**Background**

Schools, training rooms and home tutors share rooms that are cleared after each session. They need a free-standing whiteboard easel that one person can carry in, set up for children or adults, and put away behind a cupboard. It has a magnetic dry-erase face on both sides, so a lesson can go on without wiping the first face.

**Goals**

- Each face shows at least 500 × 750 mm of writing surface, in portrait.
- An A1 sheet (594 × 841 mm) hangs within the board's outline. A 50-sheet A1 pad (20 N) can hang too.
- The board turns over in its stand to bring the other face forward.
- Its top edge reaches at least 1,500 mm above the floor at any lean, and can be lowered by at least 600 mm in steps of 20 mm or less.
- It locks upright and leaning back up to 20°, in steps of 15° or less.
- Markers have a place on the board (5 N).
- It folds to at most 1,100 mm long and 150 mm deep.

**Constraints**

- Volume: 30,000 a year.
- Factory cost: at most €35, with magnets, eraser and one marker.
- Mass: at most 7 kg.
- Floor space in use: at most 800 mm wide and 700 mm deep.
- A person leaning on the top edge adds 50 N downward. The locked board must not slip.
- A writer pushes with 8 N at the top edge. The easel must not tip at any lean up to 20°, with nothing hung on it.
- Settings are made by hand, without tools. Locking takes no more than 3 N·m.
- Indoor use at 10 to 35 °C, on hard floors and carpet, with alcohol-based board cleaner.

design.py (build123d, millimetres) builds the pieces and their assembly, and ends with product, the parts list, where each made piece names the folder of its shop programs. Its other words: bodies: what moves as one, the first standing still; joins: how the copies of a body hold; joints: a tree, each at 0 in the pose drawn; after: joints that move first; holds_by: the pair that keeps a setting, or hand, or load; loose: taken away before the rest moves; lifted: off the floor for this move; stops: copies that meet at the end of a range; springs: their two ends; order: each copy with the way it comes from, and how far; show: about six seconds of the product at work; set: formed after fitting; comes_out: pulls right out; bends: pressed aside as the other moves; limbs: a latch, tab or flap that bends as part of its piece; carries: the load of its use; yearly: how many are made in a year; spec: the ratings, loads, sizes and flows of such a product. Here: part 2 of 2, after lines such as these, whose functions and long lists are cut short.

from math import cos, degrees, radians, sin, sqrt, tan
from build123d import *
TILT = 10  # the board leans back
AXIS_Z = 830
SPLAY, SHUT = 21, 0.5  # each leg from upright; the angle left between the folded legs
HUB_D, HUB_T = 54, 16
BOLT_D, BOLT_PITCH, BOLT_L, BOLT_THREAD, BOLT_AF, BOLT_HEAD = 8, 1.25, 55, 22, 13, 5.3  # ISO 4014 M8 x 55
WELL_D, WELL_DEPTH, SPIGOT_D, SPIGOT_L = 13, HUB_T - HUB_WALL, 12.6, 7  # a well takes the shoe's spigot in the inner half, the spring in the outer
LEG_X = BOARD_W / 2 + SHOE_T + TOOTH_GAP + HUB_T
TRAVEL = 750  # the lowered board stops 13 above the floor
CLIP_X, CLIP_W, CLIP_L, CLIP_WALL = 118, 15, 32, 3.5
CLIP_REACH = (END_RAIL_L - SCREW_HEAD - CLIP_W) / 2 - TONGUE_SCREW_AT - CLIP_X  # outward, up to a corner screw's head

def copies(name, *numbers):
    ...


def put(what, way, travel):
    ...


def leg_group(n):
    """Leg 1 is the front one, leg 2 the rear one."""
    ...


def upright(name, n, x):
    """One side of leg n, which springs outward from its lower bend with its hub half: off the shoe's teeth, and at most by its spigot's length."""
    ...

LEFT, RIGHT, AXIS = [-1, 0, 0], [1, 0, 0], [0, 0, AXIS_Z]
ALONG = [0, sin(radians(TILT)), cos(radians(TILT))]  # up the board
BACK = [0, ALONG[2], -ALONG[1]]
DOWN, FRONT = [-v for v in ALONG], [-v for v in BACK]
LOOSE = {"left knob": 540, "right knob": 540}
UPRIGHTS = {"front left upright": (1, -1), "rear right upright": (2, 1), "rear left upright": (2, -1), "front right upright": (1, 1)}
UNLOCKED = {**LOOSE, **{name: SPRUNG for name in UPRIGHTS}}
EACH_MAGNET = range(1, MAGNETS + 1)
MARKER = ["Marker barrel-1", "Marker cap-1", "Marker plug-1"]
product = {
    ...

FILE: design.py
    "joints": [
        {"name": "fold", "type": "hinge", "on": "front leg", "moves": "rear leg", "at": AXIS, "axis": LEFT, "range": [0, 2 * SPLAY - SHUT],
         "after": UNLOCKED, "lifted": True, "holds_by": ["Hub half-1", "Hub half-4"]},
        # The board tilts at other heights too, and turns right over when it is near the middle and its tray is empty
        {"name": "tilt", "type": "hinge", "on": "front leg", "moves": "shoes", "at": AXIS, "axis": LEFT,
         "after": {**UNLOCKED, "height": TRAVEL / 2}, "holds_by": ["Shoe-2", "Hub half-2"]},
        {"name": "height", "type": "slide", "on": "shoes", "moves": "board", "at": AXIS, "axis": DOWN, "range": [0, TRAVEL],
         "after": LOOSE, "holds_by": ["Clamp plate-1", "Side rail-1"]},
        # Each clip runs from a corner screw's head to wherever the other one stands, and snaps off to go on the other face
        *[{"name": name, "type": "slide", "on": "board", "moves": name, "at": AXIS, "axis": way, "range": [CLIP_W - 2 * CLIP_X, CLIP_REACH],
           "holds_by": [saddle, "End rail-1"]} for name, way, saddle in (("left clip", LEFT, "Paper clip-1"), ("right clip", RIGHT, "Paper clip-2"))],
        # The eraser clings through its felt and moves anywhere on either face; this is one stroke
        {"name": "wipe", "type": "slide", "on": "board", "moves": "eraser", "at": AXIS, "axis": RIGHT, "range": [0, 160], "loose": True},
        *[{"name": name, "type": "screw", "on": "shoes", "moves": name, "at": AXIS, "axis": way, "pitch": BOLT_PITCH, "range": [0, 3600], "comes_out": True}
          for name, way in (("left knob", LEFT), ("right knob", RIGHT))],
    ],
    "limbs": [upright(name, *place) for name, place in UPRIGHTS.items()],
    "bends": [[heel, "Skin-1"] for heel in copies("Clip heel", 1, 2)],
    "springs": [{"copy": f"Clamp spring-{n}", "from": [leg, [x * (LEG_X + HUB_T - WELL_DEPTH), 0, AXIS_Z]], "to": [knob, [x * (LEG_X + HUB_T), 0, AXIS_Z]]}
                for n, x, leg, knob in ((1, -1, "front left upright", "left knob"), (2, 1, "rear right upright", "right knob"))],
    "stops": [
        {"joint": "fold", "at": 0, "between": ["Hub half-1", "Hub half-4"]},
        {"joint": "fold", "at": 2 * SPLAY - SHUT, "between": ["Hub half-1", "Hub half-4"]},
        {"joint": "height", "at": 0, "between": ["Clamp plate-1", "Corner-1"]},
        {"joint": "height", "at": TRAVEL, "between": ["Clamp plate-1", "Corner-4"]},
    ],
    "order": [  # a knob meets its insert in the mould
        {"group": "tray", "steps": [{"put": ["Tray-1"]}, put(["Left tray cap-1"], LEFT, 15), put(["Right tray cap-1"], RIGHT, 15)]},
        {"group": "bottom rail", "steps": [
            {"put": ["Tray rail-1"]}, put(["Corner-1"], LEFT, 25), put(["Corner-2"], RIGHT, 25), put(["@tray"], FRONT, 20),
            put([*copies("Corner screw", 1, 2), *copies("Tray screw", 1, 2)], BACK, 35)]},
        *[{"group": f"clip {n}", "steps": [{"put": [f"Paper clip-{n}"]}, put([f"Clip heel-{n}"], BACK, 10)]} for n in (1, 2)],
        {"group": "top rail", "steps": [
            {"put": ["End rail-1"]}, put(["@clip 1"], RIGHT, 180 + 2 * CLIP_X), put(["@clip 2"], RIGHT, 180),
            put(["Corner-4"], LEFT, 25), put(["Corner-3"], RIGHT, 25), put(copies("Corner screw", 3, 4), BACK, 15)]},
        {"group": "board", "steps": [
            {"put": ["Core-1"]}, put(["Skin-1"], FRONT, 20), put(["Skin-2"], BACK, 20), put(["Side rail-1"], LEFT, 20), put(["Side rail-2"], RIGHT, 20),
            put(["@top rail"], ALONG, 70), put(copies("Corner screw", 6, 7), BACK, 15)]},
        leg_group(1), leg_group(2),
        *[{"group": f"clamp {n}", "steps": [{"put": [f"Clamp plate-{n}"]}, put([f"Clamp bolt-{n}"], inward, 60)]} for n, inward in ((1, RIGHT), (2, LEFT))],
        *[{"group": f"knob {n}", "steps": [{"put": [f"Knob insert-{n}"]}, put([f"Knob-{n}"], out, 20), put([f"Knob label-{n}"], out, 10)]} for n, out in ((1, LEFT), (2, RIGHT))],
        *[{"group": f"magnet {n}", "steps": [{"put": [f"Magnet cap-{n}"]}, put([f"Magnet disc-{n}"], BACK, 10)]} for n in EACH_MAGNET],
        {"group": "eraser", "steps": [{"put": ["Eraser shell-1"]}, put([*copies("Eraser disc", 1, 2), "Eraser backing-1"], BACK, 10), put(["Eraser felt-1"], BACK, 10)]},
        {"put": ["@leg 1"]}, put(["@leg 2"], RIGHT, 35), put(copies("Foot", 1, 2, 3, 4), [0, 0, -1], 30),
        *[put([name], inward, 65) for n, inward in ((1, RIGHT), (2, LEFT)) for name in (f"Shoe-{n}", f"@clamp {n}")],
        put(["@board"], ALONG, 120), put(["@bottom rail"], DOWN, 50), put(copies("Corner screw", 5, 8), BACK, 15),
        *[put([name], out, 35) for n, out in ((1, LEFT), (2, RIGHT)) for name in (f"Clamp spring-{n}", f"Washer-{n}", f"@knob {n}")],
        *[put([f"@magnet {n}"], FRONT, 20) for n in EACH_MAGNET], put(["@eraser"], FRONT, 20), put(MARKER, ALONG, 40),
    ],
    "show": [
        {"move": {"wipe": 150}, "seconds": 0.4},
        {"move": {"wipe": 0}, "seconds": 0.4},
        {"move": UNLOCKED, "seconds": 0.5},
        {"move": {"height": TRAVEL / 2}, "seconds": 1},
        {"move": {"tilt": 50}, "seconds": 0.8},
        {"move": {"tilt": SPLAY - TILT}, "seconds": 0.6},
        {"move": {"height": TRAVEL, "fold": 2 * SPLAY - SHUT}, "seconds": 1},
        {"move": {"height": 0, "fold": 0, "tilt": 0}, "seconds": 1.2},
        {"move": dict.fromkeys(UNLOCKED, 0), "seconds": 0.5},
    ],
    "carries": [{"on": ["End rail-1"], "newtons": 50}, {"on": ["Tray-1"], "newtons": 5}, {"on": copies("Paper clip", 1, 2), "newtons": 20}],
    "spec": {"size": [721, 681, 1668], "grams": 6300,
             "loads": [{"on": "End rail-1", "newtons": 8, "way": [0, 1, 0]}, *[{"joint": knob, "newton_metres": 2} for knob in LOOSE]]},
}
